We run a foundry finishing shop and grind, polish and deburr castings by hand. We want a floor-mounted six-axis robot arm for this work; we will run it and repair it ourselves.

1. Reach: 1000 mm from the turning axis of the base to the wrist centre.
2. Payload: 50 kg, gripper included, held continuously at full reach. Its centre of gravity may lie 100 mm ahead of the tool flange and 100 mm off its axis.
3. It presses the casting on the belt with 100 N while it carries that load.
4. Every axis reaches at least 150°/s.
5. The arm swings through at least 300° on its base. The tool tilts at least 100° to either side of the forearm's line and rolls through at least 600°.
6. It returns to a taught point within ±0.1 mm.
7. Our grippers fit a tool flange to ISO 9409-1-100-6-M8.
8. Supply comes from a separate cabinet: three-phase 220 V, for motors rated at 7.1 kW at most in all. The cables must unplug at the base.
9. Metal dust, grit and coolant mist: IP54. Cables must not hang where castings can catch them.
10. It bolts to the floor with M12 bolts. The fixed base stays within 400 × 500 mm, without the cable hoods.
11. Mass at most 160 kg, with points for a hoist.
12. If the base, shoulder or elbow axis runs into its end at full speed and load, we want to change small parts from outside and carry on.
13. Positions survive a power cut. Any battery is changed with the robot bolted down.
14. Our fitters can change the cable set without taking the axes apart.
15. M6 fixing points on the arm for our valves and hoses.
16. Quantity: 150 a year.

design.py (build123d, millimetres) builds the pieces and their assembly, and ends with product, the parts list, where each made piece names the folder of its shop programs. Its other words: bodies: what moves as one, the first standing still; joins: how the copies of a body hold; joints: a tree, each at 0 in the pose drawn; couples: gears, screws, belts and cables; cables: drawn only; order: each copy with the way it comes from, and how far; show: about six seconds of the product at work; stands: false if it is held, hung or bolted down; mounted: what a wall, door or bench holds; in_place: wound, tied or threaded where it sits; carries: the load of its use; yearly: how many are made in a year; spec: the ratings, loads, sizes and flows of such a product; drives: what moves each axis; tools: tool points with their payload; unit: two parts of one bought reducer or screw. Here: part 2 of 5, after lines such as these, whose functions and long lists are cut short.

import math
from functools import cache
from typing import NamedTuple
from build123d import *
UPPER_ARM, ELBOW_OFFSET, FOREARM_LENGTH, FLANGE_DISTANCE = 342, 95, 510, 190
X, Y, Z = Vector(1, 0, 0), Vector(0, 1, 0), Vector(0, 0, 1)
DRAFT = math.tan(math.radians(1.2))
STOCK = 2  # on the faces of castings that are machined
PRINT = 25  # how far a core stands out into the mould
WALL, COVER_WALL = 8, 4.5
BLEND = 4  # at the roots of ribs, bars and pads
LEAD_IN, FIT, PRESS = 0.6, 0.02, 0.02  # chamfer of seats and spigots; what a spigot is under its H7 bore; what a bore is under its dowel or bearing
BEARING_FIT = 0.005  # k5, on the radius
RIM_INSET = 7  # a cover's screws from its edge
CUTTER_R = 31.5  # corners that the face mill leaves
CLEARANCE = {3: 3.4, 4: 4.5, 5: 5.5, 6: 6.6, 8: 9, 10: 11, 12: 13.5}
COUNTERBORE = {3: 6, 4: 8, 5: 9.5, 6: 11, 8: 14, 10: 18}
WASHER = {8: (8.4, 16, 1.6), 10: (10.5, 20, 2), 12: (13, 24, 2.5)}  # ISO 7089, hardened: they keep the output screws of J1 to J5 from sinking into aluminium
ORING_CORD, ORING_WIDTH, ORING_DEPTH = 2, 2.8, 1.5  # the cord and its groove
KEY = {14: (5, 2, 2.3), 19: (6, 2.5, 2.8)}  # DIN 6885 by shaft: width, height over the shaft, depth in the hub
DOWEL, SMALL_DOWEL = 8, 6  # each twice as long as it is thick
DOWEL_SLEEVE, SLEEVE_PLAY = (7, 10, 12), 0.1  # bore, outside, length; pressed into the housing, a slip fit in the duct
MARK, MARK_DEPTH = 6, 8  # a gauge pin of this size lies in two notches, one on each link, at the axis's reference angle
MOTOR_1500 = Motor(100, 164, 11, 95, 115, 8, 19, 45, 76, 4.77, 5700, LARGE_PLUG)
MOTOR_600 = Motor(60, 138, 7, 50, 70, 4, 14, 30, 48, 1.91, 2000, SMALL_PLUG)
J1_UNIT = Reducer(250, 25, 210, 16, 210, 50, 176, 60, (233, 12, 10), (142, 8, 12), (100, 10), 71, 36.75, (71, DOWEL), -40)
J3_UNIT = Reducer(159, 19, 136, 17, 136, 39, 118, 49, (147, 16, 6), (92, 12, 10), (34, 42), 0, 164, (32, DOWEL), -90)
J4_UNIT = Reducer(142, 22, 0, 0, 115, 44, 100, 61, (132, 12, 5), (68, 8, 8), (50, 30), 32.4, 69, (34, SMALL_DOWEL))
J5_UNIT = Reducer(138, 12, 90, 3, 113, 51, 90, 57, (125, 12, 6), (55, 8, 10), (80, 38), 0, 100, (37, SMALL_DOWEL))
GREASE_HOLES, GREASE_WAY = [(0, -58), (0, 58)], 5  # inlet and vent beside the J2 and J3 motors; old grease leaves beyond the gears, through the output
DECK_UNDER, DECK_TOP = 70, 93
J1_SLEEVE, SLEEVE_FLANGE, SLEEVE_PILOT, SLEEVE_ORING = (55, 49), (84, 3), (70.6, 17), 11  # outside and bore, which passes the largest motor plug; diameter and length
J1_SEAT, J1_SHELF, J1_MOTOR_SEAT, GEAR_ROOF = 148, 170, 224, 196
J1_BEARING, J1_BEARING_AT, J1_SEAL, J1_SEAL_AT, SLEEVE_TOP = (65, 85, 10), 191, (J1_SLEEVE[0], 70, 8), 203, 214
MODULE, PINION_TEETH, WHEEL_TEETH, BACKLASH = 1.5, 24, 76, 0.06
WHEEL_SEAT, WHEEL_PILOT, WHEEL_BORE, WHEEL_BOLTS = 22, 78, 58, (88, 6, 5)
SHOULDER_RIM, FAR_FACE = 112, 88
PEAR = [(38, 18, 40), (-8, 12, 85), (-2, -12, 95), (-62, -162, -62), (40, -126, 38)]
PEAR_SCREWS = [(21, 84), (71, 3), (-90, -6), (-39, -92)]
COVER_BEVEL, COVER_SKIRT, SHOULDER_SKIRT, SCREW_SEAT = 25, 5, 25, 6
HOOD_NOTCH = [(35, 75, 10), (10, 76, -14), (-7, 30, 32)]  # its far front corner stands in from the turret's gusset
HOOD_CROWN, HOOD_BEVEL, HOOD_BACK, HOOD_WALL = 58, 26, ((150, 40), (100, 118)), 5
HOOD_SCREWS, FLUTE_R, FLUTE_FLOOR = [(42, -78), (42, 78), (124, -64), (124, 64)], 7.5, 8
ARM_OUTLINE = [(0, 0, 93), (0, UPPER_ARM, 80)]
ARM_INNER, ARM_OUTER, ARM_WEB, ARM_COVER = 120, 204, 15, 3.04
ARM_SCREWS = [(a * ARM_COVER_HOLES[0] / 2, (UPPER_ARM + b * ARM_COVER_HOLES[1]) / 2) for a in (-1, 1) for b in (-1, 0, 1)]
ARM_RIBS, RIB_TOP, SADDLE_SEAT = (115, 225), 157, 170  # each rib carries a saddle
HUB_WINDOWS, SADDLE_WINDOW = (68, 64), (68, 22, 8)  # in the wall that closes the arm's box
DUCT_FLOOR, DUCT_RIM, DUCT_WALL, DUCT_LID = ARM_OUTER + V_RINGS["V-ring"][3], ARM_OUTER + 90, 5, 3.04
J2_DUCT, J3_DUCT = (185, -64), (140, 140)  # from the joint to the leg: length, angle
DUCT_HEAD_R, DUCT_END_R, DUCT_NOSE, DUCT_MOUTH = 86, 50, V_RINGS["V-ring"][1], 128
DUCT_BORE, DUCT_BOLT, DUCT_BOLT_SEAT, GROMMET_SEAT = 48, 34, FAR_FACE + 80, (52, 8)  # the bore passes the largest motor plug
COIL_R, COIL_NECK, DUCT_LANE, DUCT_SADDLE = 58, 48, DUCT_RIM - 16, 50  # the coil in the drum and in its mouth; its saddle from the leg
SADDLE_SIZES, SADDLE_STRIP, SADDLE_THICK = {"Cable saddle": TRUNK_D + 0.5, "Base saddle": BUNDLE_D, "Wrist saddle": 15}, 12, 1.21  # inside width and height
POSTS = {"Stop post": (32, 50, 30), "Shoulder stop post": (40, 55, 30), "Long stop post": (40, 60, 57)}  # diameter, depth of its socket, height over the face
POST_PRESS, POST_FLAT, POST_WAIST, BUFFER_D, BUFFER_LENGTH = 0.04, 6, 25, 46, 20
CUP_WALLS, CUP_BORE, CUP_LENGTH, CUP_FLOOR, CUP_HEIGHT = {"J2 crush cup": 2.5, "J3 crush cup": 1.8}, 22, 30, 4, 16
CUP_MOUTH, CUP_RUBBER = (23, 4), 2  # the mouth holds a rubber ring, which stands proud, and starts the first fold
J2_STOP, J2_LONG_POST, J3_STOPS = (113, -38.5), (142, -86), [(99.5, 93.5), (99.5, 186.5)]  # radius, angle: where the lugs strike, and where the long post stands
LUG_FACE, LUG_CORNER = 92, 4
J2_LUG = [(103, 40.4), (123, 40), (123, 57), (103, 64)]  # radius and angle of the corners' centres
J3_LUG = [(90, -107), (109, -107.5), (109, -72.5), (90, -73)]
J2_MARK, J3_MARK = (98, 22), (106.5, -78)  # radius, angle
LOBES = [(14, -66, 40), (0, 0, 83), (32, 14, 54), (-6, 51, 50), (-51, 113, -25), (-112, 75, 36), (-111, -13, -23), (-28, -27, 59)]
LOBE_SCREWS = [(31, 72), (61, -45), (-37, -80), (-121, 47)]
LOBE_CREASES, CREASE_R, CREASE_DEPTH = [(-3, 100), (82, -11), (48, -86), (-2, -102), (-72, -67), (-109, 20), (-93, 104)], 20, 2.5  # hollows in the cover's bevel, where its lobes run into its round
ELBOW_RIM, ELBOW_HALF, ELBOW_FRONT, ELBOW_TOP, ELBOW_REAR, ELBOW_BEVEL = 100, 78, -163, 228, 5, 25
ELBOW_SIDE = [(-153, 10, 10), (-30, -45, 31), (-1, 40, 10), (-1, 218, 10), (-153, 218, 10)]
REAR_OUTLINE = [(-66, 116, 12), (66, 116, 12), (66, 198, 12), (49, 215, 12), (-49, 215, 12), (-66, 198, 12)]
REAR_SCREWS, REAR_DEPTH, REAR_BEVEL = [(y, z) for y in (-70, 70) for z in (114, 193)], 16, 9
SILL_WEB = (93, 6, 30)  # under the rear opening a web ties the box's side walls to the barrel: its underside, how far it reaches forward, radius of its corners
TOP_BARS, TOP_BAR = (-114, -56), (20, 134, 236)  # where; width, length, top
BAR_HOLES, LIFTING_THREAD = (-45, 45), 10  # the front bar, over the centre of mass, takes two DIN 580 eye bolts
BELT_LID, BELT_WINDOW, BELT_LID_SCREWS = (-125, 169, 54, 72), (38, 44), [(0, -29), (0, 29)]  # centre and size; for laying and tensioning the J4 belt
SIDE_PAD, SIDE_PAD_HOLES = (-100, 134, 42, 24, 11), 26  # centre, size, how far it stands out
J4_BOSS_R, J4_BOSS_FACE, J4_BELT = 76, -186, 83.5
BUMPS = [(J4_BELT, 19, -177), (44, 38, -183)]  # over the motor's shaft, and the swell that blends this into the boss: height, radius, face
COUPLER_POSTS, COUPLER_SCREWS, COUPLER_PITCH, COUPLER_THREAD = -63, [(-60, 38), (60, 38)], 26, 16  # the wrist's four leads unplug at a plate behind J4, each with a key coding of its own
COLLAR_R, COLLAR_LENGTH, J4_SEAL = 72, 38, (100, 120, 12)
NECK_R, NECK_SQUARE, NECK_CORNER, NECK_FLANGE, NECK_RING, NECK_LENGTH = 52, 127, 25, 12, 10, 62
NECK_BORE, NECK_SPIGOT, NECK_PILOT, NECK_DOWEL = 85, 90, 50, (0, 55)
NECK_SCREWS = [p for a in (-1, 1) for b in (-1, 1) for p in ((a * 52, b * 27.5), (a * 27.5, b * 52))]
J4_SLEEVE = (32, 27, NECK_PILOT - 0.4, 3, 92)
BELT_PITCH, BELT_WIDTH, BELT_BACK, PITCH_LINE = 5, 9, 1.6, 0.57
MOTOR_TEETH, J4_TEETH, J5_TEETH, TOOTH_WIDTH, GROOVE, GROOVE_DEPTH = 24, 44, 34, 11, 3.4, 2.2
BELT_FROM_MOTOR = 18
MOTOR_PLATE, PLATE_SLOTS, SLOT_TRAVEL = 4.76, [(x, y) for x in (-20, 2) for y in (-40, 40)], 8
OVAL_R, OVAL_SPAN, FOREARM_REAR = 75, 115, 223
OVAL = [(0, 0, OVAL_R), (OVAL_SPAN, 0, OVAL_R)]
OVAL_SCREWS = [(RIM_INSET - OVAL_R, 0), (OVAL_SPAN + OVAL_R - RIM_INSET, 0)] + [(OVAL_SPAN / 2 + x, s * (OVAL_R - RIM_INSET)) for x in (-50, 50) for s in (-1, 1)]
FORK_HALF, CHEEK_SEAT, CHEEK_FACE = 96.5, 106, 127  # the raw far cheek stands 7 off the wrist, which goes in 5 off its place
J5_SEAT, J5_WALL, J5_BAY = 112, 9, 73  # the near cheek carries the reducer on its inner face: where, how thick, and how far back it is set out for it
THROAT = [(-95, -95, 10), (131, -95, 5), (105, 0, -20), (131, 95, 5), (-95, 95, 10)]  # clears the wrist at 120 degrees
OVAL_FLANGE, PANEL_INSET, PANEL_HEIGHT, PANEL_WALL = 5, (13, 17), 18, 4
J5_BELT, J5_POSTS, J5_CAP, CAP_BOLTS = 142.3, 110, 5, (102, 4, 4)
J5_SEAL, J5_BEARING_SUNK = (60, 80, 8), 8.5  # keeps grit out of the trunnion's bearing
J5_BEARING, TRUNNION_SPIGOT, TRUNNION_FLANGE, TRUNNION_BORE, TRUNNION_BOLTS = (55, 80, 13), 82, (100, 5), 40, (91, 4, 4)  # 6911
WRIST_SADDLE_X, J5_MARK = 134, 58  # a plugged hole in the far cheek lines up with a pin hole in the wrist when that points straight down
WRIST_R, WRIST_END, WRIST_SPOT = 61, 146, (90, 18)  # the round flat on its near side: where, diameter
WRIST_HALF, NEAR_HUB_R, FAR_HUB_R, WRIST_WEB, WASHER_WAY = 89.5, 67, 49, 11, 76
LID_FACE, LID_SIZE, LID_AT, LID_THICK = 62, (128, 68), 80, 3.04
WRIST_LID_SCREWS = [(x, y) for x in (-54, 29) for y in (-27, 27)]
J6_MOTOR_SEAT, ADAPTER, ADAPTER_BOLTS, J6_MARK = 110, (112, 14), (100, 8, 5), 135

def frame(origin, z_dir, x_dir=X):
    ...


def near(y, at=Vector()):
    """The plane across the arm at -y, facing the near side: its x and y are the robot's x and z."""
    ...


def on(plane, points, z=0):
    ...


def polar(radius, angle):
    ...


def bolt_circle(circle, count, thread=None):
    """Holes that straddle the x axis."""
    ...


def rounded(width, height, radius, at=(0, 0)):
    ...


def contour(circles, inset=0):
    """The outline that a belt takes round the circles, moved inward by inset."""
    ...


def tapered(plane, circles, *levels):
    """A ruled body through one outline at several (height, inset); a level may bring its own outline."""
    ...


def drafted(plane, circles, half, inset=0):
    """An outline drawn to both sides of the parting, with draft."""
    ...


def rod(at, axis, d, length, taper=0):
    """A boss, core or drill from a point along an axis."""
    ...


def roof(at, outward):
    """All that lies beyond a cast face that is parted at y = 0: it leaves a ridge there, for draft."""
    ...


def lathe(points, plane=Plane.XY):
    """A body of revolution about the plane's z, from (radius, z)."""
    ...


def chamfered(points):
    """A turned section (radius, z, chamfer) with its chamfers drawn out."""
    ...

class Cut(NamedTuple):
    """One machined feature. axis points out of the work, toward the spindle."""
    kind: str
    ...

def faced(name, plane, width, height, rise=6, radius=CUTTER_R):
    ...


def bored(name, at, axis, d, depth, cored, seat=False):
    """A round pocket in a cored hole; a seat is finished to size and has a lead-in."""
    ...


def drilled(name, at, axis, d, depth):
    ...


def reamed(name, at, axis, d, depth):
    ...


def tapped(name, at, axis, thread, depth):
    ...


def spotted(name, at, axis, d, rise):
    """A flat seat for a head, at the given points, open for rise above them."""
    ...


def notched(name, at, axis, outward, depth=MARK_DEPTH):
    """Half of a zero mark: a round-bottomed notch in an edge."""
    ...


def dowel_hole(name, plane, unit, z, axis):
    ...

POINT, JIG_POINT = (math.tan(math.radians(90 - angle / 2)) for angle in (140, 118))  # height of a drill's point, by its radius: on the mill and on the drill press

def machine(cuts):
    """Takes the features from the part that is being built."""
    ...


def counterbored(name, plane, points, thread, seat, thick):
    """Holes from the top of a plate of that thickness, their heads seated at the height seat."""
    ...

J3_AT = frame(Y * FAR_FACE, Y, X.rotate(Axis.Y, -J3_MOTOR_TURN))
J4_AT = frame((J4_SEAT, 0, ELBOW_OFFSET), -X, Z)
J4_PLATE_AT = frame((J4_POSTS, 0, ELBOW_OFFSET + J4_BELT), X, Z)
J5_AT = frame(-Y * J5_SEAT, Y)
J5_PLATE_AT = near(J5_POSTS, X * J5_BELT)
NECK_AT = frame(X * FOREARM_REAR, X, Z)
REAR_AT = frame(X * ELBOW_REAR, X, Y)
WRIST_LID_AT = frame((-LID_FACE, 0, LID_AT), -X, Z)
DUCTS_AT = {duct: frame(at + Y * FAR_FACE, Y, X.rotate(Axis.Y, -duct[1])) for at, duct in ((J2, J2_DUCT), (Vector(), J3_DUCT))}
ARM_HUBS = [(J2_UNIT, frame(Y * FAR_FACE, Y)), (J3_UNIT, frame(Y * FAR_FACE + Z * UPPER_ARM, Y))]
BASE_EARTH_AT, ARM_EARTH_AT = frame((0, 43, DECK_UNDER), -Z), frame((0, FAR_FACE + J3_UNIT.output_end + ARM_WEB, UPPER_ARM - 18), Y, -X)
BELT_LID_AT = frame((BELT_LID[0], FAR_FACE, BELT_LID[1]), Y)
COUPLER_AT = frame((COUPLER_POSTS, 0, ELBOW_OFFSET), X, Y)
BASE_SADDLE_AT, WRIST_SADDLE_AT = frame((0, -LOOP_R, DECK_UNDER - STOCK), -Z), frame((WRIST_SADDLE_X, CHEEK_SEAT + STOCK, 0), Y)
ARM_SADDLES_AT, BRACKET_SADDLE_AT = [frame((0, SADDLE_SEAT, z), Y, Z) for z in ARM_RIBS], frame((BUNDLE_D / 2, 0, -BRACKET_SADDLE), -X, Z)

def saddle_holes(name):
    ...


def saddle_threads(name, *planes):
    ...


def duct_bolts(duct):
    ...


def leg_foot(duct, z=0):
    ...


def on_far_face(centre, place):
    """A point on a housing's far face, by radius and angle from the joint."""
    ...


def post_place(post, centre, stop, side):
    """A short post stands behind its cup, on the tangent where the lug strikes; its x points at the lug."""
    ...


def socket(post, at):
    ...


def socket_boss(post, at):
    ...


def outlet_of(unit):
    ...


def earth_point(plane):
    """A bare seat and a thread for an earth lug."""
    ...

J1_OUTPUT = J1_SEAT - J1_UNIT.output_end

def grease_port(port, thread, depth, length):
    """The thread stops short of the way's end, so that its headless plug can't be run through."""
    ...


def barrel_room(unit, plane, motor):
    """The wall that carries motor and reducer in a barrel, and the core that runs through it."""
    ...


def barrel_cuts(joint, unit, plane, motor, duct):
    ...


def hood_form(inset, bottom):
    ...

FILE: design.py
def beside_gusset(inset, bottom):
    """The room that the turret's gusset leaves to the hood."""
    return tapered(Plane.XY, [(-70, -120, 20), (170, -120, 20), (170, 110, 20), *HOOD_NOTCH], (bottom - 1, inset + (bottom - 1) * DRAFT), (171, inset + 171 * DRAFT))


def flutes(floor, wall):
    """A way for the key down to each screw, open to the outside."""
    slots = [[(x, y, FLUTE_R + wall), (1.15 * x if x > 100 else x, 1.15 * y, FLUTE_R + wall)] for x, y in HOOD_SCREWS]
    return [tapered(Plane.XY, slot, (floor, 0), (floor + 180, -180 * DRAFT)) for slot in slots]


@cache
def hood_body():
    with BuildPart() as hood:
        add(hood_form(0, -STOCK))
        fillet([e for e in hood.edges() if e.bounding_box().min.Z > 30 and not e.is_interior and len({tuple(round(v, 2) for v in f.normal_at(e @ 0.5)) for f in hood.faces() if e in f.edges()}) > 1], 4)
        add(beside_gusset(0, -STOCK), mode=Mode.INTERSECT)
        add(flutes(FLUTE_FLOOR + STOCK, 0), mode=Mode.SUBTRACT)
    return hood.part


@cache
def hood_core():
    with BuildPart() as core:
        add(hood_form(HOOD_WALL, -PRINT))
        add(beside_gusset(HOOD_WALL, -PRINT), mode=Mode.INTERSECT)
        add(flutes(-PRINT, 3.5), mode=Mode.SUBTRACT)
    return core.part


HOOD_CUTS = [
    faced("rim", frame((46, 0, 0), -Z), 230, 200),
    drilled("screw holes", on(Plane.XY, HOOD_SCREWS), -Z, CLEARANCE[5], FLUTE_FLOOR + 3),
    spotted("screw seats", on(Plane.XY, HOOD_SCREWS, FLUTE_FLOOR), Z, 11, 3),
]


def make_hood():
    with BuildPart() as hood:
        add(hood_body())
        add(hood_core(), mode=Mode.SUBTRACT)
        machine(HOOD_CUTS)
    return hood.part


def scallops(outline, screws, floor, top):
    """A hollow in the bevel for each screw's head, open to the edge."""
    edge = contour(outline)
    ways = [(edge.closest_points(Vertex(x, y, 0))[0] - Vector(x, y)).normalized() * RIM_INSET for x, y in screws]
    return [tapered(Plane.XY, [(x, y, FLUTE_R), (x + way.X, y + way.Y, FLUTE_R)], (floor, 0), (top, (floor - top) * DRAFT)) for (x, y), way in zip(screws, ways)]


def creased(outline, creases, depth, bevel, skirt, wall=0):
    """A shallow hollow up the bevel from each of those places on the edge."""
    edge, hollows = contour(outline), []
    for x, y in creases:
        foot = edge.closest_points(Vertex(x, y, 0))[0]
        inward = contour(outline, bevel).closest_points(Vertex(foot))[0] - foot
        slope = inward + Z * (depth - skirt)
        lift = slope.cross(Z.cross(inward)).normalized() * (CREASE_R - CREASE_DEPTH)
        hollows.append(rod(foot + Z * skirt + lift - slope / 2, slope, 2 * (CREASE_R + wall), 2 * slope.length))
    return hollows


def cover_body(outline, screws, depth, bevel, skirt, creases=()):
    """A pan with a skirt and a broad bevel, its rim on z = 0."""
    with BuildPart() as cover:
        add(tapered(Plane.XY, outline, (-STOCK, 0), (skirt, 0.1 + skirt * DRAFT), (depth, bevel)))
        fillet(cover.edges().group_by(Axis.Z)[-1], 3)
        add(scallops(outline, screws, SCREW_SEAT + STOCK, depth + 1) + creased(outline, creases, depth, bevel, skirt), mode=Mode.SUBTRACT)
    return cover.part


def cover_room(outline, screws, depth, bevel, skirt, creases=()):
    slope = bevel / (depth - skirt)
    inset = COVER_WALL * math.hypot(1, slope)
    with BuildPart() as room:
        add(tapered(Plane.XY, outline, (-PRINT / 2, inset), (skirt + 1, inset + 0.9), (depth - COVER_WALL, inset + slope * (depth - COVER_WALL - skirt))))
        fillet(room.edges().group_by(Axis.Z)[-1], 2.5)
        add([rod((x, y, -PRINT / 2), Z, 2 * FLUTE_R + 7, depth + PRINT, -DRAFT) for x, y in screws] + creased(outline, creases, depth, bevel, skirt, COVER_WALL), mode=Mode.SUBTRACT)
    return room.part


def cover_cuts(outline, screws):
    box = contour(outline).bounding_box()
    return [faced("rim", frame(box.center(), -Z), box.size.X + 24, box.size.Y + 24),
            drilled("screw holes", on(Plane.XY, screws), -Z, CLEARANCE[5], SCREW_SEAT + 3),
            spotted("screw seats", on(Plane.XY, screws, SCREW_SEAT), Z, 11, 3)]


COVERS = {  # outline, screws, depth, bevel, skirt, creases
    "Shoulder cover": (PEAR, PEAR_SCREWS, SHOULDER_SKIRT + COVER_BEVEL, COVER_BEVEL, SHOULDER_SKIRT),
    "Elbow cover": (LOBES, LOBE_SCREWS, COVER_SKIRT + COVER_BEVEL, COVER_BEVEL, COVER_SKIRT, LOBE_CREASES),
    "Rear cover": (REAR_OUTLINE, REAR_SCREWS, REAR_DEPTH, REAR_BEVEL, COVER_SKIRT),
}


def bevelled_cover(*sizes):
    with BuildPart() as cover:
        add(cover_body(*sizes))
        add(cover_room(*sizes), mode=Mode.SUBTRACT)
        machine(cover_cuts(*sizes[:2]))
    return cover.part


def make_shoulder_cover():
    return bevelled_cover(*COVERS["Shoulder cover"])


def make_elbow_cover():
    return bevelled_cover(*COVERS["Elbow cover"])


def make_rear_cover():
    return bevelled_cover(*COVERS["Rear cover"])


@cache
def upper_arm_body():
    rim = ARM_OUTER + STOCK
    with BuildPart() as arm:
        add(tapered(Plane.XZ, ARM_OUTLINE, (-rim, -1), (-ARM_INNER, (rim - ARM_INNER) * DRAFT - 1)))
        fillet(arm.edges().group_by(Axis.Y)[0], 3)
        for z, lug, root in ((0, J2_LUG, rim), (UPPER_ARM, J3_LUG, ARM_INNER + 1)):
            add(tapered(near(0, Z * z), [(*polar(*p), LUG_CORNER) for p in lug], (-root, (LUG_FACE - root) * DRAFT), (-LUG_FACE, 0)))
        for unit, plane in ARM_HUBS:  # room for the reducer's case
            r, floor, seat = unit.body / 2 + 3, unit.body_end + 3, unit.output / 2 - STOCK - 0.5
            add(lathe([(0, 25), (r + 0.6, 25), (r, floor - 1), (r - 1, floor), (seat + 0.5, floor), (seat, unit.output_end - STOCK), (0, unit.output_end - STOCK)], plane), mode=Mode.SUBTRACT)
    return arm.part


ARM_SADDLE_THREADS = saddle_threads("Cable saddle", *ARM_SADDLES_AT)


@cache
def upper_arm_core():
    """A closed box against twisting, with a window over each hub and each saddle."""
    rim = ARM_OUTER + STOCK
    windows = [[(0, z, r)] for z, r in zip((0, UPPER_ARM), HUB_WINDOWS)] + [rounded(*SADDLE_WINDOW, (0, z)) for z in ARM_RIBS]
    with BuildPart() as core:
        add(tapered(Plane.XZ, ARM_OUTLINE, (WALL - ARM_OUTER, WALL - 1.3), (-ARM_INNER - WALL, WALL)))
        fillet(core.edges().filter_by(lambda e: e.bounding_box().size.Y < 0.01), 4)
        add([tapered(Plane.XZ, window, (WALL + 1 - ARM_OUTER, 0), (-rim - PRINT, -0.7)) for window in windows])
        for unit, plane in ARM_HUBS:
            r, top = unit.body / 2 + 12, unit.output_end + ARM_WEB + STOCK
            add(lathe([(0, 25), (r + 1, 25), (r, top - 8), (r - 8, top), (0, top)], plane), mode=Mode.SUBTRACT)
        for length, top in ((200, RIB_TOP), (44, SADDLE_SEAT - 1)):
            add([tapered(Plane.XZ, rounded(length, 8, 3, (0, z)), (-ARM_INNER - 2, -0.6), (-top, 0)) for z in ARM_RIBS], mode=Mode.SUBTRACT)
        add([rod(p + Y * STOCK, -Y, 12, SADDLE_SEAT - ARM_INNER, -DRAFT) for p in ARM_SADDLE_THREADS.at], mode=Mode.SUBTRACT)
        add([rod((x, ARM_OUTER - 14, z), Y, 15, 14) for x, z in ARM_SCREWS], mode=Mode.SUBTRACT)
    return core.part


UPPER_ARM_CUTS = [
    faced("cover face", frame((0, ARM_OUTER, UPPER_ARM / 2 - 6), Y, Z), UPPER_ARM + 200, 210),
    tapped("cover screws", on(near(-ARM_OUTER), ARM_SCREWS), Y, 4, 9),
    *earth_point(ARM_EARTH_AT),
    spotted("saddle seats", ARM_SADDLE_THREADS.at, Y, 15, 3),
    ARM_SADDLE_THREADS,
    notched("J2 mark", on(near(-ARM_INNER), [polar(*J2_MARK)])[0], -Y, X),
    notched("J3 mark", Vector(0, LUG_FACE, UPPER_ARM - J3_MARK[0]), -Y, -Z),
    *(cut for joint, (unit, plane) in zip(("J2", "J3"), ARM_HUBS) for cut in (
        spotted(joint + " screw seats", on(plane, bolt_circle(*unit.output_bolts), unit.output_end + ARM_WEB), Y, WASHER[unit.output_bolts[2]][1] + 1, 3),
        bored(joint + " output seat", plane.offset(unit.body_end + 3).origin, -Y, unit.output, unit.output_end - unit.body_end - 3, 0, seat=True),
        drilled(joint + " screw holes", on(plane, bolt_circle(*unit.output_bolts), unit.output_end), -Y, CLEARANCE[unit.output_bolts[2]], ARM_WEB + 3),
        drilled(joint + " grease way", on(plane, [outlet_of(unit)], unit.output_end), -Y, GREASE_WAY, ARM_WEB / 2),
        dowel_hole(joint + " dowel", plane, unit, unit.output_end, -Y))),
]
ARM_OUTLETS = [frame(plane.offset(unit.output_end + ARM_WEB / 2).origin + way * r, way) for (unit, plane), (_, _, r), way in zip(ARM_HUBS, ARM_OUTLINE, (-Z, Z))]
ARM_GREASE_CUTS = [cut for port, (unit, _), (_, _, r) in zip(ARM_OUTLETS, ARM_HUBS, ARM_OUTLINE) for cut in grease_port(port, 6, 11, r + 3 - unit.output_bolts[0] / 2)]


def make_upper_arm():
    with BuildPart() as arm:
        add(upper_arm_body())
        add(upper_arm_core(), mode=Mode.SUBTRACT)
        machine(UPPER_ARM_CUTS + ARM_GREASE_CUTS)
    return arm.part


# A duct stands on z = 0 with its nose on the joint's axis and its leg on +x
DUCT_LOW, DUCT_HIGH, DUCT_NOSE_END = DUCT_FLOOR - FAR_FACE, DUCT_RIM - FAR_FACE, ARM_OUTER - FAR_FACE + 1.5
LID_INSET = 6


def duct_outline(duct):
    return [(0, 0, DUCT_HEAD_R), (duct[0], 0, DUCT_END_R)]


def leg_outline(duct, rim=0):
    length, r = duct[0], DUCT_BORE / 2 + DUCT_WALL + rim
    return [(length + 1, 0, r), (length, DUCT_BOLT, 9 + rim), (length - 1, 0, r), (length, -DUCT_BOLT, 9 + rim)]


def lid_screws(duct):
    """Round the drum, a third of the way along each flank, and round the leg."""
    flank = math.degrees(math.acos((DUCT_HEAD_R - DUCT_END_R) / duct[0]))
    head, end = (lambda a: Vector(polar(DUCT_HEAD_R - LID_INSET, a))), (lambda a: X * duct[0] + Vector(polar(DUCT_END_R - LID_INSET, a)))
    half = [head(120), head(flank) * 0.65 + end(flank) * 0.35, end(40)]
    return [(LID_INSET - DUCT_HEAD_R, 0), *((p.X, s * p.Y) for p in half for s in (-1, 1))]


def duct_saddle(duct):
    """On the straight between the coil and the leg."""
    way = Vector(polar(1, math.degrees(math.asin(COIL_R / duct[0]))))
    return frame(X * duct[0] - way * DUCT_SADDLE + Z * (DUCT_LANE - FAR_FACE - SADDLE_SIZES["Cable saddle"] / 2), Z, way)


@cache
def duct_body(duct):
    with BuildPart() as body:
        add(tapered(Plane.XY, duct_outline(duct), (DUCT_LOW, 1.2), (DUCT_HIGH + STOCK, -0.5)))
        fillet(body.edges().group_by(Axis.Z)[0], 3)
        add(tapered(Plane.XY, leg_outline(duct), (-STOCK, 0), (DUCT_LOW + 1, -DUCT_LOW * DRAFT)))
        add(rod(Z * DUCT_NOSE_END, Z, DUCT_NOSE - 0.4, DUCT_LOW - DUCT_NOSE_END + 1, -DRAFT))
    return body.part


@cache
def duct_core(duct):
    seat = duct_saddle(duct)
    with BuildPart() as core:
        add(tapered(Plane.XY, duct_outline(duct), (DUCT_LOW + DUCT_WALL, DUCT_WALL + 1), (DUCT_HIGH + PRINT, DUCT_WALL - 0.5)))
        fillet(core.edges().group_by(Axis.Z)[0], 3)
        add([rod((x, y, DUCT_HIGH - 13), Z, 13, 50) for x, y in lid_screws(duct)], mode=Mode.SUBTRACT)
        add(tapered(seat, rounded(6, 44, 2), (DUCT_LOW - seat.origin.Z, -0.5), (-1, 0)), mode=Mode.SUBTRACT)
        add([rod(p, -Z, 11, seat.origin.Z - DUCT_LOW, -DRAFT) for p in on(seat, saddle_holes("Cable saddle"), STOCK)], mode=Mode.SUBTRACT)
        add([rod((0, 0, DUCT_NOSE_END - PRINT), Z, DUCT_MOUTH, 50), rod((duct[0], 0, -PRINT), Z, DUCT_BORE, DUCT_HIGH + PRINT)])
    return core.part


def duct_cuts(duct):
    length, bolts, saddle_screws = duct[0], duct_bolts(duct), saddle_threads("Cable saddle", duct_saddle(duct))
    return [
        faced("lid face", frame(((length + DUCT_END_R - DUCT_HEAD_R) / 2, 0, DUCT_HIGH), Z), length + DUCT_HEAD_R + DUCT_END_R + 20, 2 * DUCT_HEAD_R + 20),
        tapped("lid screws", on(Plane.XY, lid_screws(duct), DUCT_HIGH), Z, 4, 9),
        spotted("counterbores", on(Plane.XY, bolts, DUCT_BOLT_SEAT - FAR_FACE), Z, COUNTERBORE[6], DUCT_FLOOR + DUCT_WALL + 1 - DUCT_BOLT_SEAT),
        spotted("saddle seats", saddle_screws.at, Z, 15, 3),
        saddle_screws,
        faced("foot", frame((length, 0, 0), -Z), 80, 104),
        drilled("screw holes", on(Plane.XY, bolts), -Z, CLEARANCE[6], DUCT_BOLT_SEAT - FAR_FACE + 1),
        reamed("dowel sleeves", on(Plane.XY, bolts), -Z, DOWEL_SLEEVE[1] + SLEEVE_PLAY, DOWEL_SLEEVE[2] / 2 + 0.5),
    ]


def drum_duct(duct):
    with BuildPart() as piece:
        add(duct_body(duct))
        add(duct_core(duct), mode=Mode.SUBTRACT)
        machine(duct_cuts(duct))
    return piece.part


def make_cable_duct():
    return drum_duct(J2_DUCT)


def make_elbow_duct():
    return drum_duct(J3_DUCT)


def elbow_box(inset):
    half, top = ELBOW_HALF - inset, ELBOW_TOP - inset
    bevel = ELBOW_BEVEL - 0.6 * inset
    with BuildPart() as box:
        add(drafted(Plane.XZ, ELBOW_SIDE, half, inset))
        fillet([e for e in box.edges() if abs(e.center().Y) > half - 0.1], 2.5 if inset else 5)
        with BuildSketch(Plane.YZ):
            Polygon((half + 5, top - bevel - 5), (half + 5, top + 5), (half - bevel - 5, top + 5), align=None)
            mirror(about=Plane.YZ)
        extrude(amount=200, both=True, mode=Mode.SUBTRACT)
    return box.part


J3_POSTS_AT = [post_place("Stop post", Vector(), stop, side) for stop, side in zip(J3_STOPS, (-1, 1))]
LIFTING_POINTS = [Vector(TOP_BARS[0], y, TOP_BAR[2]) for y in BAR_HOLES]


@cache
def elbow_housing_body():
    far, rim = FAR_FACE + STOCK, ELBOW_RIM + STOCK
    with BuildPart() as nose:
        add(rod((ELBOW_FRONT + 8, 0, ELBOW_OFFSET), -X, 2 * J4_BOSS_R, 40))
        add(roof(X * (J4_BOSS_FACE - 3.5), -X), mode=Mode.SUBTRACT)
        for height, r, face in BUMPS:
            reach = ELBOW_FRONT - face
            add(lathe([(0, -5), (r, -5), (r, reach - 3), (r - 3, reach), (0, reach + r / 30)], frame((ELBOW_FRONT, 0, ELBOW_OFFSET + height), -X, -Z)))
    with BuildPart() as housing:
        add(elbow_box(0))
        add(tapered(Plane.XZ, LOBES, (-far, (far - rim) * DRAFT), (0, -rim * DRAFT), (rim, 0)))
        add(nose.part)
        width, length, top = TOP_BAR
        for x in TOP_BARS:  # bars for the user's valves and tools
            with BuildPart(mode=Mode.PRIVATE) as bar:
                add(tapered(frame((x, 0, 0), Z), [(0, -length / 2 + 10, width / 2 - 1), (0, 0, width / 2 + 0.3), (0, length / 2 - 10, width / 2 - 1), (0, 0, width / 2 + 0.3)],
                            (top - 28, -BLEND), (ELBOW_TOP - 2, -BLEND), (ELBOW_TOP + 0.5, -1), (ELBOW_TOP + BLEND, 0), (top + 8, 0)))
                add(roof(Z * (top + 3), Z), mode=Mode.SUBTRACT)
            add(bar.part)
        x, z, width, height, out = SIDE_PAD
        add(tapered(Plane.XZ, rounded(width, height, 9, (x, z)), (ELBOW_HALF - 1, -0.5), (ELBOW_HALF + out - 1.5, 0), (ELBOW_HALF + out, 1.5)))
        fillet([e for e in housing.edges() if (e.center() - Vector(x, -ELBOW_HALF, z)).length < 0.6 * width and e.is_interior], BLEND)
        add(tapered(DUCTS_AT[J3_DUCT], leg_outline(J3_DUCT, 8), (-15, -1), (STOCK, 0)))
        add([rod(p.origin - Y * 15, Y, POSTS["Stop post"][0] + 26, 15 + STOCK, 0.1) for p in J3_POSTS_AT])
        add(tapered(BELT_LID_AT, rounded(*BELT_LID[2:], 8), (-15, -1), (STOCK, 0)))
    return housing.part


def sill_web():
    under, reach, radius = SILL_WEB
    with BuildPart() as web:
        with BuildSketch(Plane.XY.offset(under)):
            Rectangle(2 * (reach + radius), 2 * ELBOW_HALF)
            with Locations((-reach, 0)):
                RectangleRounded(3 * radius, 2 * (ELBOW_HALF - WALL + 1), radius, align=(Align.MAX, Align.CENTER), mode=Mode.SUBTRACT)
        extrude(amount=WALL)
    return web.part


@cache
def elbow_housing_core():
    with BuildPart() as core:
        add(elbow_box(WALL - 1))
        add(sill_web(), mode=Mode.SUBTRACT)
        add(tapered(Plane.XZ, LOBES, (12 - FAR_FACE, WALL - 1), (0, WALL - 2), (ELBOW_RIM + PRINT, WALL)))
        add(tapered(REAR_AT, REAR_OUTLINE, (-14, WALL), (PRINT, WALL)))
        add([rod(p, Y, 15, 45) for p in on(near(ELBOW_RIM + PRINT + 1), LOBE_SCREWS)], mode=Mode.SUBTRACT)
        add([rod(p, X, 15, 50) for p in on(REAR_AT, REAR_SCREWS, -18)], mode=Mode.SUBTRACT)
        wall, bore = barrel_room(J3_UNIT, J3_AT, MOTOR_1500)
        add(wall, mode=Mode.SUBTRACT)
        add(rod(J4_AT.offset(-12).origin, -X, 2 * J4_BOSS_R - 6, 12), mode=Mode.SUBTRACT)
        add([rod(p, -X, 13, 39) for p in on(J4_PLATE_AT, PLATE_SLOTS, STOCK)], mode=Mode.SUBTRACT)
        add([rod(p, Y, 16, 30) for p in on(DUCTS_AT[J3_DUCT], duct_bolts(J3_DUCT), -29)], mode=Mode.SUBTRACT)
        add([socket_boss("Stop post", p.origin) for p in J3_POSTS_AT], mode=Mode.SUBTRACT)
        add([tapered(COUPLER_AT, [(y, z, 6.5), (1.25 * y, z, 6.5)], (-16, 0), (STOCK, 0)) for y, z in COUPLER_SCREWS], mode=Mode.SUBTRACT)
        add([rod(p, -Z, 2 * LIFTING_THREAD, 28) for p in LIFTING_POINTS], mode=Mode.SUBTRACT)
        add([bore, tapered(BELT_LID_AT, rounded(*BELT_WINDOW, 8, (-3, 0)), (-25, 0), (PRINT, 0))])
        add(rod(leg_foot(J3_DUCT, -32), Y, DUCT_BORE, 32 + PRINT))
        seat = J4_UNIT.outside / 2 - STOCK
        add(lathe([(0, -16), (52, -16), (52, STOCK), (seat, STOCK), (seat, J4_UNIT.flange + PRINT), (0, J4_UNIT.flange + PRINT)], J4_AT))
    return core.part

ELBOW_HOUSING_CUTS = [
    faced("far face", frame((-35, FAR_FACE, 15), Y), 270, 270, 3),
    *barrel_cuts("J3", J3_UNIT, J3_AT, MOTOR_1500, J3_DUCT),
    *(socket("Stop post", p.origin) for p in J3_POSTS_AT),
    notched("J3 mark", on_far_face(Vector(), J3_MARK), Y, X.rotate(Axis.Y, -J3_MARK[1])),
    faced("belt lid face", BELT_LID_AT, BELT_LID[2] + 24, BELT_LID[3] + 24, 3),
    tapped("belt lid screws", on(BELT_LID_AT, BELT_LID_SCREWS), Y, 4, 9),
    faced("cover face", near(ELBOW_RIM, Vector(-32, 0, 3)), 264, 246, 3),
    tapped("cover screws", on(near(ELBOW_RIM), LOBE_SCREWS), -Y, 5, 12),
    tapped("side pad", on(near(ELBOW_HALF + SIDE_PAD[4]), [(SIDE_PAD[0] + s * SIDE_PAD_HOLES / 2, SIDE_PAD[1]) for s in (-1, 1)]), -Y, 6, 10),
    faced("J4 face", frame((J4_BOSS_FACE, 0, ELBOW_OFFSET), -X, Y), 160, 160, 4),
    bored("J4 reducer seat", Vector(J4_BOSS_FACE, 0, ELBOW_OFFSET), -X, J4_UNIT.outside, J4_UNIT.flange, 100, seat=True),
    tapped("J4 case screws", on(J4_AT, bolt_circle(*J4_UNIT.case_bolts)), -X, 5, 15),
    faced("rear face", frame((ELBOW_REAR, 0, 178.5), X, Y), 2 * ELBOW_HALF + 70, 150, 5),
    tapped("rear cover screws", on(REAR_AT, REAR_SCREWS), X, 5, 12),
    spotted("motor plate posts", on(J4_PLATE_AT, PLATE_SLOTS), X, 14, 3),
    tapped("motor plate screws", on(J4_PLATE_AT, PLATE_SLOTS), X, 5, 13),
    spotted("coupler plate posts", on(COUPLER_AT, COUPLER_SCREWS), X, 14, 3),
    tapped("coupler plate screws", on(COUPLER_AT, COUPLER_SCREWS), X, 5, 11),
    faced("top bars", frame((sum(TOP_BARS) / 2, 0, TOP_BAR[2]), Z), 100, 160, 4),
    tapped("user threads", [Vector(TOP_BARS[1], y, TOP_BAR[2]) for y in BAR_HOLES], Z, 6, 9),
    tapped("lifting threads", LIFTING_POINTS, Z, LIFTING_THREAD, 20),
]


def make_elbow_housing():
    with BuildPart() as housing:
        add(elbow_housing_body())
        add(elbow_housing_core(), mode=Mode.SUBTRACT)
        machine(ELBOW_HOUSING_CUTS)
    return housing.part


@cache
def forearm_body():
    face = CHEEK_FACE + STOCK
    with BuildPart() as forearm:
        add(drafted(Plane.XZ, OVAL, face, -face * DRAFT / 2))
        corner = NECK_SQUARE / 2 - NECK_CORNER
        section = [(-corner, -corner, NECK_CORNER), (0, 436 - corner * (1 + DRAFT), 436 + NECK_CORNER), (corner, -corner, NECK_CORNER),
                   (corner, corner, NECK_CORNER), (0, corner * (1 + DRAFT) - 436, 436 + NECK_CORNER), (-corner, corner, NECK_CORNER)]
        add(tapered(frame(X * OVAL_SPAN, X, Y), section, (0, 0), (FOREARM_REAR + 10 - OVAL_SPAN, 0)))
        fillet([e for e in forearm.edges() if e.is_interior], 10)
        add(roof(X * (FOREARM_REAR + 3.5), X), mode=Mode.SUBTRACT)
    return forearm.part


@cache
def forearm_core():
    floor, near_floor, bay = CHEEK_SEAT + STOCK, J5_SEAT + J5_WALL + STOCK, J5_SEAT + 1.5
    with BuildPart() as bridge:
        add(tapered(Plane.XZ, OVAL, (-FORK_HALF, WALL - 1), (FORK_HALF, WALL - 1)))
        add(tapered(Plane.XZ, THROAT, (-floor, 1 - WALL), (floor, 1 - WALL)), mode=Mode.SUBTRACT)
        add(tapered(NECK_AT, rounded(NECK_SQUARE, NECK_SQUARE, NECK_CORNER), (-75, WALL), (-17, WALL)))
        add(rod(NECK_AT.offset(-20).origin, X, NECK_SPIGOT - 2 * STOCK, 20 + PRINT))
        add(tapered(Plane.XZ, [(108, -10, 9), (122, -21, 13), (163, -19, 15), (163, 19, 15), (122, 21, 13), (108, 10, 9)], (-floor - 1, 0), (floor + 1, 0)))
        with Locations((WRIST_SADDLE_X, FORK_HALF, 0)):  # a bar across the far window carries the saddle
            Box(SADDLE_STRIP + 4, 20, 80, align=(Align.CENTER, Align.MIN, Align.CENTER), mode=Mode.SUBTRACT)
    with BuildPart() as fork:
        add(tapered(Plane.XZ, THROAT, (-FORK_HALF, 0), (FORK_HALF, 0)))
        add(tapered(Plane.XZ, rounded(2 * J5_BAY + 26, 190, 5, (-13, 0)), (FORK_HALF - 1, 0), (bay, 0)))
        add(rod(-Y * (J5_SEAT - STOCK), -Y, J5_UNIT.outside - 1, 10), mode=Mode.SUBTRACT)  # the reducer's flange covers this pad's edge
    with BuildPart() as core:
        add([tapered(Plane.XZ, OVAL, (s * floor, WALL + 0.5), (s * (CHEEK_FACE + PRINT), WALL + 0.5)) for s in (-1, 1)])
        with Locations((J5_BAY + WALL, -near_floor, 0)):
            Box(200, 30, 200, align=(Align.MAX, Align.MIN, Align.CENTER), mode=Mode.SUBTRACT)
        add([rod(p, Y, 15, 320) for p in on(near(160), OVAL_SCREWS)], mode=Mode.SUBTRACT)
        add(bridge.part)
        add([rod(p, Y, 12, 20) for p in on(J5_PLATE_AT, PLATE_SLOTS, STOCK)], mode=Mode.SUBTRACT)
        add(fork.part)
        add([rod((0, 0, 0), -Y, J5_UNIT.spigot - 2 * STOCK, near_floor + 1), rod((0, 0, 0), Y, TRUNNION_SPIGOT - 2 * STOCK, floor + 1)])
    return core.part


TRUNNION_AT, CAP_AT, CAP_R = frame(Y * CHEEK_SEAT, Y), near(J5_SEAT + J5_WALL), 55.5
J5_GAUGE = Vector(0, CHEEK_SEAT + STOCK, -J5_MARK)
FOREARM_CUTS = [
    *(cut for way in (-Y, Y) for cut in (faced("cover face", frame(X * OVAL_SPAN / 2 + way * CHEEK_FACE, way), OVAL_SPAN + 2 * OVAL_R + 14, 2 * OVAL_R + 14, 3),
                                         tapped("cover screws", on(frame(way * CHEEK_FACE, way), OVAL_SCREWS), way, 4, 10))),
    bored("J5 cap face", CAP_AT.offset(3).origin, -Y, 2 * CAP_R + 1, 3, J5_UNIT.spigot - 6),
    bored("J5 reducer seat", CAP_AT.origin, -Y, J5_UNIT.spigot, J5_WALL + 3, J5_UNIT.spigot - 6, seat=True),
    Cut("back", "J5 reducer face", [J5_AT.origin], -Y, J5_UNIT.outside + 5, 6, J5_UNIT.spigot),
    Cut("entry", "J5 spigot's lead-in", [J5_AT.origin], -Y, J5_UNIT.spigot, 1),
    *counterbored("J5 case screw", near(J5_SEAT), bolt_circle(*J5_UNIT.case_bolts), 6, J5_WALL, CHEEK_FACE - J5_SEAT),
    tapped("J5 cap screws", on(CAP_AT, bolt_circle(*CAP_BOLTS)), -Y, 4, J5_WALL + 2),
    spotted("motor plate posts", on(J5_PLATE_AT, PLATE_SLOTS), -Y, 13, 3),
    tapped("motor plate screws", on(J5_PLATE_AT, PLATE_SLOTS), -Y, 5, 11),
    bored("trunnion face", Y * (CHEEK_SEAT + 3), Y, TRUNNION_FLANGE[0] + 3, 3, TRUNNION_SPIGOT - 6),
    bored("trunnion seat", TRUNNION_AT.origin, Y, TRUNNION_SPIGOT, CHEEK_SEAT - FORK_HALF + 1, TRUNNION_SPIGOT - 6, seat=True),
    tapped("trunnion screws", on(TRUNNION_AT, bolt_circle(*TRUNNION_BOLTS)), Y, 4, 11),
    saddle_threads("Wrist saddle", WRIST_SADDLE_AT),
    tapped("J5 gauge hole", [J5_GAUGE], Y, 8, 14.5),
    faced("neck face", NECK_AT, NECK_SQUARE + 14, NECK_SQUARE + 14, 4),
    bored("neck seat", NECK_AT.origin, X, NECK_SPIGOT, 6, NECK_SPIGOT - 6, seat=True),
    tapped("neck screws", on(NECK_AT, NECK_SCREWS), X, 6, 15),
    reamed("neck dowel", on(NECK_AT, [NECK_DOWEL]), X, SMALL_DOWEL, SMALL_DOWEL + 1),
]


def make_forearm():
    with BuildPart() as forearm:
        add(forearm_body())
        add(forearm_core(), mode=Mode.SUBTRACT)
        machine(FOREARM_CUTS)
    return forearm.part


@cache
def oval_cover_body():
    low, high = PANEL_INSET
    with BuildPart() as cover:
        add(tapered(Plane.XY, OVAL, (-STOCK, -0.5), (OVAL_FLANGE, 0), (OVAL_FLANGE + 0.5, low), (PANEL_HEIGHT, high)))
        levels = cover.edges().filter_by(lambda e: e.bounding_box().size.Z < 0.01).group_by(Axis.Z)
        fillet(levels[3], 4)
        fillet([e for e in cover.edges() if e in levels[1] or e in levels[2]], 2)
    return cover.part


@cache
def oval_cover_room():
    low, high = PANEL_INSET
    with BuildPart() as room:
        add(tapered(Plane.XY, OVAL, (-PRINT / 2, low + 1), (PANEL_HEIGHT - PANEL_WALL, high + 3)))
        fillet(room.edges().group_by(Axis.Z)[-1], 2)
    return room.part


OVAL_SEAT = 3
OVAL_COVER_CUTS = [
    faced("rim", frame(X * OVAL_SPAN / 2, -Z), OVAL_SPAN + 2 * OVAL_R + 14, 2 * OVAL_R + 14),
    drilled("screw holes", on(Plane.XY, OVAL_SCREWS), -Z, CLEARANCE[4], OVAL_FLANGE + 1),
    spotted("screw seats", on(Plane.XY, OVAL_SCREWS, OVAL_SEAT), Z, COUNTERBORE[4], 5),
]


def make_oval_cover():
    with BuildPart() as cover:
        add(oval_cover_body())
        add(oval_cover_room(), mode=Mode.SUBTRACT)
        machine(OVAL_COVER_CUTS)
    return cover.part


def domed(radius, end):
    """A barrel along z with a round back at the wrist centre."""
    with BuildPart() as barrel:
        with BuildSketch(Plane.XZ):
            with BuildLine():
                RadiusArc((0, -radius), (radius, 0), -radius)
                Polyline((radius, 0), (radius, end), (0, end), (0, -radius))
            make_face()
        revolve(axis=Axis.Z)
    return barrel.part


@cache
def wrist_body_body():
    with BuildPart() as wrist:
        add(domed(WRIST_R, WRIST_END + 8))
        add(lathe([(0, 39), (NEAR_HUB_R - 9, 39), (NEAR_HUB_R, 50), (NEAR_HUB_R, WRIST_HALF + 8), (0, WRIST_HALF + 8)], near(0)))
        add(tapered(Plane.XZ, [(0, 0, FAR_HUB_R), (0, J5_MARK, 9)], (-20, 0), (-WRIST_HALF - 8, 0)))
        add(tapered(WRIST_LID_AT, rounded(LID_SIZE[0] + 2, LID_SIZE[1], 8), (-25, -0.6), (STOCK, 0)))
        stock = WRIST_HALF + 3
        add([roof(Z * (WRIST_END + 3.5), Z).rotate(Axis.Z, 90), roof(X * stock, X).rotate(Axis.Z, 90), roof(X * stock, X).rotate(Axis.Z, -90)], mode=Mode.SUBTRACT)
    return wrist.part


J5_OUTPUT = J5_SEAT - J5_UNIT.output_end  # from the wrist's middle


@cache
def wrist_body_core():
    inside, seat = WRIST_R - WALL + 1, ADAPTER[0] / 2 - STOCK
    with BuildPart() as core:
        add(domed(inside, J6_MOTOR_SEAT - 14))
        add(tapered(WRIST_LID_AT, rounded(70, 42, 8, (-17, 0)), (-25, 0), (PRINT, 0)))
        add(rod(-Y * (J5_OUTPUT - WRIST_WEB - STOCK), -Y, 2 * NEAR_HUB_R - 2, 40), mode=Mode.SUBTRACT)
        add(lathe([(0, 90), (43, 90), (43, J6_MOTOR_SEAT + STOCK), (seat, J6_MOTOR_SEAT + STOCK), (seat, WRIST_END + PRINT), (0, WRIST_END + PRINT)]))
        add(lathe([(0, 0), (10, 0), (10, J5_OUTPUT + 4), (J5_UNIT.body / 2 + 2, J5_OUTPUT + 4), (J5_UNIT.body / 2 + 2, WRIST_HALF + PRINT), (0, WRIST_HALF + PRINT)], near(0)))
        add(rod((0, 0, 0), Y, WASHER_WAY - 2 * STOCK, WRIST_HALF + PRINT))
    return core.part


ADAPTER_SCREWS = [polar(ADAPTER_BOLTS[0] / 2, k * 360 / ADAPTER_BOLTS[1]) for k in range(ADAPTER_BOLTS[1])]
WRIST_BODY_CUTS = [
    faced("near hub", near(WRIST_HALF), 2 * NEAR_HUB_R + 6, 2 * NEAR_HUB_R + 6, 4),
    bored("J5 output seat", -Y * (J5_OUTPUT + 4), -Y, J5_UNIT.output, 4, 18, seat=True),
    drilled("J5 screw holes", on(J5_AT, bolt_circle(*J5_UNIT.output_bolts), J5_UNIT.output_end), -Y, CLEARANCE[10], WRIST_WEB + 3),
    dowel_hole("J5 dowel", J5_AT, J5_UNIT, J5_UNIT.output_end, -Y),
    spotted("round flat", [Vector(0, STOCK - WRIST_R, WRIST_SPOT[0])], -Y, WRIST_SPOT[1], 3),
    faced("far hub", frame(Y * WRIST_HALF + Z * 10, Y), 2 * FAR_HUB_R + 6, 2 * FAR_HUB_R + 28, 4),
    bored("bearing seat", Y * WRIST_HALF, Y, J5_BEARING[1] - PRESS, J5_BEARING_SUNK + J5_BEARING[2], WASHER_WAY - 6, seat=True),
    bored("way for the washers", Y * WRIST_HALF, Y, WASHER_WAY, 56, WASHER_WAY - 6),
    reamed("J5 pin hole", [Vector(0, WRIST_HALF, J5_MARK)], Y, MARK, MARK_DEPTH),
    spotted("J5 screw seats", on(J5_AT, bolt_circle(*J5_UNIT.output_bolts), J5_UNIT.output_end + WRIST_WEB), Y, WASHER[10][1] + 0.5, 8),
    faced("front", frame((-2, 0, WRIST_END), Z), 2 * WRIST_R + 20, 2 * WRIST_R + 10, 4),
    bored("adapter seat", Z * WRIST_END, Z, ADAPTER[0], WRIST_END - J6_MOTOR_SEAT, 84, seat=True),
    tapped("adapter screws", on(Plane.XY, ADAPTER_SCREWS, J6_MOTOR_SEAT), Z, ADAPTER_BOLTS[2], 16),
    faced("lid face", WRIST_LID_AT, LID_SIZE[0] + 32, LID_SIZE[1] + 8, 3),
    tapped("lid screws", on(WRIST_LID_AT, WRIST_LID_SCREWS), -X, 4, 8),
]


def make_wrist_body():
    with BuildPart() as wrist:
        add(wrist_body_body())
        add(wrist_body_core(), mode=Mode.SUBTRACT)
        machine(WRIST_BODY_CUTS)
    return wrist.part


# ================================================================ turned pieces
# Each has a section (radius, z, chamfer), from the bore's lower edge outward and up, and a list of what the mill adds.
def shaft_r(d):
    return (d - FIT) / 2


def turned(section, cuts=()):
    with BuildPart() as piece:
        with BuildSketch(Plane.XZ):
            Polygon(*chamfered(section), align=None)
        revolve(axis=Axis.Z)
        machine(cuts)
    return piece.part


def keyway(shaft, z0, z1):
    width, _, depth = KEY[shaft]
    return Solid.make_box(shaft / 2 + depth, width, z1 - z0, Plane((0, -width / 2, z0)))


COLLAR_SCREW_SEAT, J4_SEAL_AT, COLLAR_STEP = 32, COLLAR_LENGTH - J4_SEAL[2], J4_UNIT.body_end - J4_UNIT.flange + 1
COLLAR = [(J4_UNIT.body / 2, 0, LEAD_IN), (COLLAR_R, 0, 0.5), (COLLAR_R, COLLAR_LENGTH, 0.5), (J4_SEAL[1] / 2, COLLAR_LENGTH, 0.4), (J4_SEAL[1] / 2, J4_SEAL_AT),
          (J4_UNIT.output / 2 + 3, J4_SEAL_AT), (J4_UNIT.output / 2 + 3, COLLAR_STEP), (J4_UNIT.body / 2, COLLAR_STEP)]
COLLAR_CUTS = [*counterbored("case screw", Plane.XY, bolt_circle(*J4_UNIT.case_bolts), 5, COLLAR_SCREW_SEAT, COLLAR_LENGTH),
               notched("J4 mark", Vector(0, COLLAR_R - 1, COLLAR_LENGTH), Z, Y)]


def make_j4_collar():
    return turned(COLLAR, COLLAR_CUTS)


NECK_WEB, NECK_BLANK_R, NECK_PILOT_LENGTH, NECK_WAY = NECK_LENGTH - 12, 80, 3, 30
NECK = [(NECK_BORE / 2, -4, 0.5), (shaft_r(NECK_SPIGOT), -4, LEAD_IN), (shaft_r(NECK_SPIGOT), 0), (NECK_BLANK_R, 0), (NECK_BLANK_R, NECK_FLANGE), (NECK_R, NECK_FLANGE),
        (NECK_R, NECK_LENGTH - NECK_RING), (COLLAR_R, NECK_LENGTH - NECK_RING), (COLLAR_R, NECK_LENGTH, 0.5), (shaft_r(NECK_PILOT), NECK_LENGTH),
        (shaft_r(NECK_PILOT), NECK_LENGTH + NECK_PILOT_LENGTH, LEAD_IN), (NECK_WAY / 2, NECK_LENGTH + NECK_PILOT_LENGTH, 0.5), (NECK_WAY / 2, NECK_WEB, 1), (NECK_BORE / 2, NECK_WEB)]
NECK_CUTS = [drilled("forearm screw holes", on(Plane.XY, NECK_SCREWS), -Z, CLEARANCE[6], NECK_FLANGE + 1),
             drilled("J4 screw holes", on(Plane.XY, bolt_circle(*J4_UNIT.output_bolts), NECK_WEB), -Z, CLEARANCE[8], 13),
             reamed("forearm dowel", on(Plane.XY, [NECK_DOWEL]), -Z, SMALL_DOWEL - PRESS, SMALL_DOWEL),
             dowel_hole("J4 dowel", Plane.XY, J4_UNIT, NECK_LENGTH, Z),
             notched("J4 mark", Vector(0, 1 - COLLAR_R, NECK_LENGTH), Z, -Y, NECK_RING + 0.5)]


def make_neck():
    with BuildPart() as neck:
        add(turned(NECK))
        with BuildSketch():
            Circle(NECK_BLANK_R + 5)
            RectangleRounded(NECK_SQUARE, NECK_SQUARE, NECK_CORNER, mode=Mode.SUBTRACT)
        extrude(amount=NECK_FLANGE, mode=Mode.SUBTRACT)
        machine(NECK_CUTS)
    return neck.part


def sleeve(outside, bore, flange, thick, length):
    return [(bore / 2, 0, 1), (flange / 2, 0, 0.4), (flange / 2, thick), (outside / 2, thick), (outside / 2, length, 0.8), (bore / 2, length, 1)]


def o_ring_groove(bore, z):
    """From, to, and the radius of its floor."""
    return z - ORING_WIDTH / 2, z + ORING_WIDTH / 2, bore / 2 - ORING_DEPTH


def groove_room(low, high, floor):
    return lathe([(floor, low), (floor + 5, low), (floor + 5, high), (floor, high)])


def grooved(section, groove, cuts=()):
    with BuildPart() as piece:
        add(turned(section, cuts))
        add(groove_room(*groove), mode=Mode.SUBTRACT)
    return piece.part


# The J1 sleeve, from the face of the reducer's output: its flange lies under that, and its tail lines the way through the deck
SLEEVE_GROOVE = o_ring_groove(J1_UNIT.hollow, SLEEVE_ORING)
SLEEVE_R, SLEEVE_ENDS = J1_SLEEVE[0] / 2, (DECK_UNDER - STOCK - J1_OUTPUT, SLEEVE_TOP - J1_OUTPUT)
SLEEVE = [(J1_SLEEVE[1] / 2, SLEEVE_ENDS[0], 1.5), (SLEEVE_R, SLEEVE_ENDS[0], 0.5), (SLEEVE_R, -SLEEVE_FLANGE[1]), (SLEEVE_FLANGE[0] / 2, -SLEEVE_FLANGE[1], 0.4), (SLEEVE_FLANGE[0] / 2, 0),
          (SLEEVE_PILOT[0] / 2, 0), (SLEEVE_PILOT[0] / 2, SLEEVE_PILOT[1], LEAD_IN), (SLEEVE_R, SLEEVE_PILOT[1]), (SLEEVE_R, SLEEVE_ENDS[1], 0.8), (J1_SLEEVE[1] / 2, SLEEVE_ENDS[1], 1.5)]


def make_j1_sleeve():
    return grooved(SLEEVE, SLEEVE_GROOVE)


def make_j4_sleeve():
    return turned(sleeve(*J4_SLEEVE))


def post(name):
    d, depth, height = POSTS[name]
    r, waist = (d + POST_PRESS) / 2, POST_WAIST / 2
    top = [(r, 1, 0.5), (waist, 1, 6), (waist, height, 1)] if name == "Long stop post" else [(r, height, 1)]
    return [(0, -depth), (r, -depth, LEAD_IN), *top, (0, height)]


def post_cuts(name):
    """The short posts have a flat and a thread for their cups, and the long one a thread for a puller."""
    d, _, height = POSTS[name]
    if name == "Long stop post":
        return [tapped("puller thread", [Z * height], Z, 10, 15)._replace(more=JIG_POINT)]
    flat = X * (d / 2 - POST_FLAT)
    return [faced("flat", frame(flat + Z * (2 + CUTTER_R + 0.5), X, Z), 2 * CUTTER_R + 1, 110, POST_FLAT + 1), tapped("cup screw", [flat + Z * CUP_HEIGHT], X, 6, 13)]


def make_stop_post():
    return turned(post("Stop post"), post_cuts("Stop post"))


def make_shoulder_stop_post():
    return turned(post("Shoulder stop post"), post_cuts("Shoulder stop post"))


def make_long_stop_post():
    return turned(post("Long stop post"), post_cuts("Long stop post"))


def cup(name):
    r, hole, step = CUP_BORE / 2, CLEARANCE[6] / 2, CUP_LENGTH - CUP_MOUTH[1]
    return [(hole, 0), (r + CUP_WALLS[name], 0, 0.4), (r + CUP_WALLS[name], CUP_LENGTH, 0.3), (CUP_MOUTH[0] / 2, CUP_LENGTH), (CUP_MOUTH[0] / 2, step), (r, step), (r, CUP_FLOOR), (hole, CUP_FLOOR)]


def make_j2_crush_cup():
    return turned(cup("J2 crush cup"))


def make_j3_crush_cup():
    return turned(cup("J3 crush cup"))


def tooth_gaps(teeth, z0, z1):
    """The room between involute teeth, with a tooth on +x."""
    pitch_r, pressure = MODULE * teeth / 2, math.radians(20)
    base, root, tip = pitch_r * math.cos(pressure), pitch_r - 1.25 * MODULE, pitch_r + MODULE + 0.3
    involute = lambda r: math.tan(a := math.acos(min(base / r, 1))) - a
    half_gap = lambda r: math.degrees((math.pi * MODULE / 2 + BACKLASH) / (2 * pitch_r) - involute(pitch_r) + involute(r))
    low = max(base, root + 0.45)
    radii = (low, (low + tip) / 2 - 0.2, tip)
    right, left = ([Vector(*polar(r, s * half_gap(r)), z0) for r in radii] for s in (-1, 1))
    floor = [Vector(*polar(root, s * half_gap(low) * 0.55), z0) for s in (1, -1)]
    gap = Wire([Edge.make_three_point_arc(*right), Edge.make_line(right[2], left[2]), Edge.make_three_point_arc(*left[::-1]),
                Edge.make_line(left[0], floor[0]), Edge.make_line(*floor), Edge.make_line(floor[1], right[0])])
    room = Solid.extrude(Face(gap), Z * (z1 - z0))
    return [room.rotate(Axis.Z, (k + 0.5) * 360 / teeth) for k in range(teeth)]


WHEEL_R, WHEEL_FACE, WHEEL_SCREW_SEAT = MODULE * (WHEEL_TEETH + 2) / 2, (3, 19), 12
WHEEL_JOURNAL_R, WHEEL_SHOULDER = J1_BEARING[0] / 2 + BEARING_FIT, J1_BEARING_AT - J1_SEAT - WHEEL_SEAT
WHEEL = [(WHEEL_PILOT / 2, 0, LEAD_IN), (52, 0, 0.5), (52, WHEEL_FACE[0], 1), (WHEEL_R, WHEEL_FACE[0], 0.5), (WHEEL_R, WHEEL_FACE[1], 0.5), (35, WHEEL_FACE[1], 0.5), (35, WHEEL_SHOULDER), (WHEEL_JOURNAL_R, WHEEL_SHOULDER),
         (WHEEL_JOURNAL_R, WHEEL_SHOULDER + J1_BEARING[2], LEAD_IN), (WHEEL_BORE / 2, WHEEL_SHOULDER + J1_BEARING[2], 0.5), (WHEEL_BORE / 2, 5), (WHEEL_PILOT / 2, 5, 0.5)]
WHEEL_CUTS = counterbored("hub screw", Plane.XY, bolt_circle(*WHEEL_BOLTS), 5, WHEEL_SCREW_SEAT, WHEEL_FACE[1])


def make_j1_wheel():
    with BuildPart() as wheel:
        add(turned(WHEEL, WHEEL_CUTS))
        add(tooth_gaps(WHEEL_TEETH, *WHEEL_FACE), mode=Mode.SUBTRACT)
    return wheel.part


PINION_R, PINION_FACE, PINION_HUB, PINION_LENGTH, PINION_SCREW = MODULE * (PINION_TEETH + 2) / 2, 19, 15.5, 48, 36
PINION = [(MOTOR_1500.shaft / 2, 0, 0.5), (PINION_R, 0, 0.5), (PINION_R, PINION_FACE, 0.5), (PINION_HUB, PINION_FACE, 0.5), (PINION_HUB, PINION_LENGTH, 0.5), (MOTOR_1500.shaft / 2, PINION_LENGTH, LEAD_IN)]
PINION_CUTS = [tapped("set screw", [Vector(0, PINION_HUB, PINION_SCREW)], Y, 5, 9)]


def make_j1_pinion():
    with BuildPart() as pinion:
        add(turned(PINION, PINION_CUTS))
        add(tooth_gaps(PINION_TEETH, 0, PINION_FACE), mode=Mode.SUBTRACT)
        add(keyway(MOTOR_1500.shaft, 0, PINION_LENGTH), mode=Mode.SUBTRACT)
    return pinion.part


def pulley_r(teeth):
    return round(teeth * BELT_PITCH / (2 * math.pi) - PITCH_LINE, 2)


def pulley_grooves(teeth, z0, z1):
    """Round-bottomed grooves, one of them on +x."""
    bottom = pulley_r(teeth) - GROOVE_DEPTH + GROOVE / 2
    groove = Solid.extrude(Plane.XY.offset(z0) * Face(contour([(bottom, 0, GROOVE / 2), (bottom + 3, 0, GROOVE / 2)])), Z * (z1 - z0))
    return [groove.rotate(Axis.Z, k * 360 / teeth) for k in range(teeth)]


PULLEY_FLANGE, PULLEY_LIP, PULLEY_HUB, PULLEY_SCREW, SHAFT_COLLAR = 1.5, 3, 15, 9.5, 3.5  # the hub stands on the motor shaft's shoulder
MOTOR_GROOVES = (BELT_FROM_MOTOR - 1, BELT_FROM_MOTOR - 1 + TOOTH_WIDTH)
MOTOR_PULLEY = [(MOTOR_600.shaft / 2, SHAFT_COLLAR, LEAD_IN), (PULLEY_HUB, SHAFT_COLLAR, 0.4), (PULLEY_HUB, MOTOR_GROOVES[0] - PULLEY_FLANGE), (pulley_r(MOTOR_TEETH) + PULLEY_LIP, MOTOR_GROOVES[0] - PULLEY_FLANGE),
                (pulley_r(MOTOR_TEETH) + PULLEY_LIP, MOTOR_GROOVES[0]), (pulley_r(MOTOR_TEETH), MOTOR_GROOVES[0]), (pulley_r(MOTOR_TEETH), MOTOR_GROOVES[1], 0.3), (MOTOR_600.shaft / 2, MOTOR_GROOVES[1], 0.4)]
MOTOR_PULLEY_CUTS = [tapped("set screw", [Vector(0, PULLEY_HUB, PULLEY_SCREW)], Y, 4, 10)]


def make_motor_pulley():
    with BuildPart() as pulley:
        add(turned(MOTOR_PULLEY, MOTOR_PULLEY_CUTS))
        add(pulley_grooves(MOTOR_TEETH, *MOTOR_GROOVES), mode=Mode.SUBTRACT)
        add(keyway(MOTOR_600.shaft, SHAFT_COLLAR, MOTOR_GROOVES[1]), mode=Mode.SUBTRACT)
    return pulley.part


PULLEY_END = PULLEY_FLANGE + TOOTH_WIDTH + 0.5
J4_INPUT_END, J4_INPUT_BORE, J4_PULLEY_BOLTS, J4_PULLEY_SEAT = 14, 34, (42, 4, 3), 9
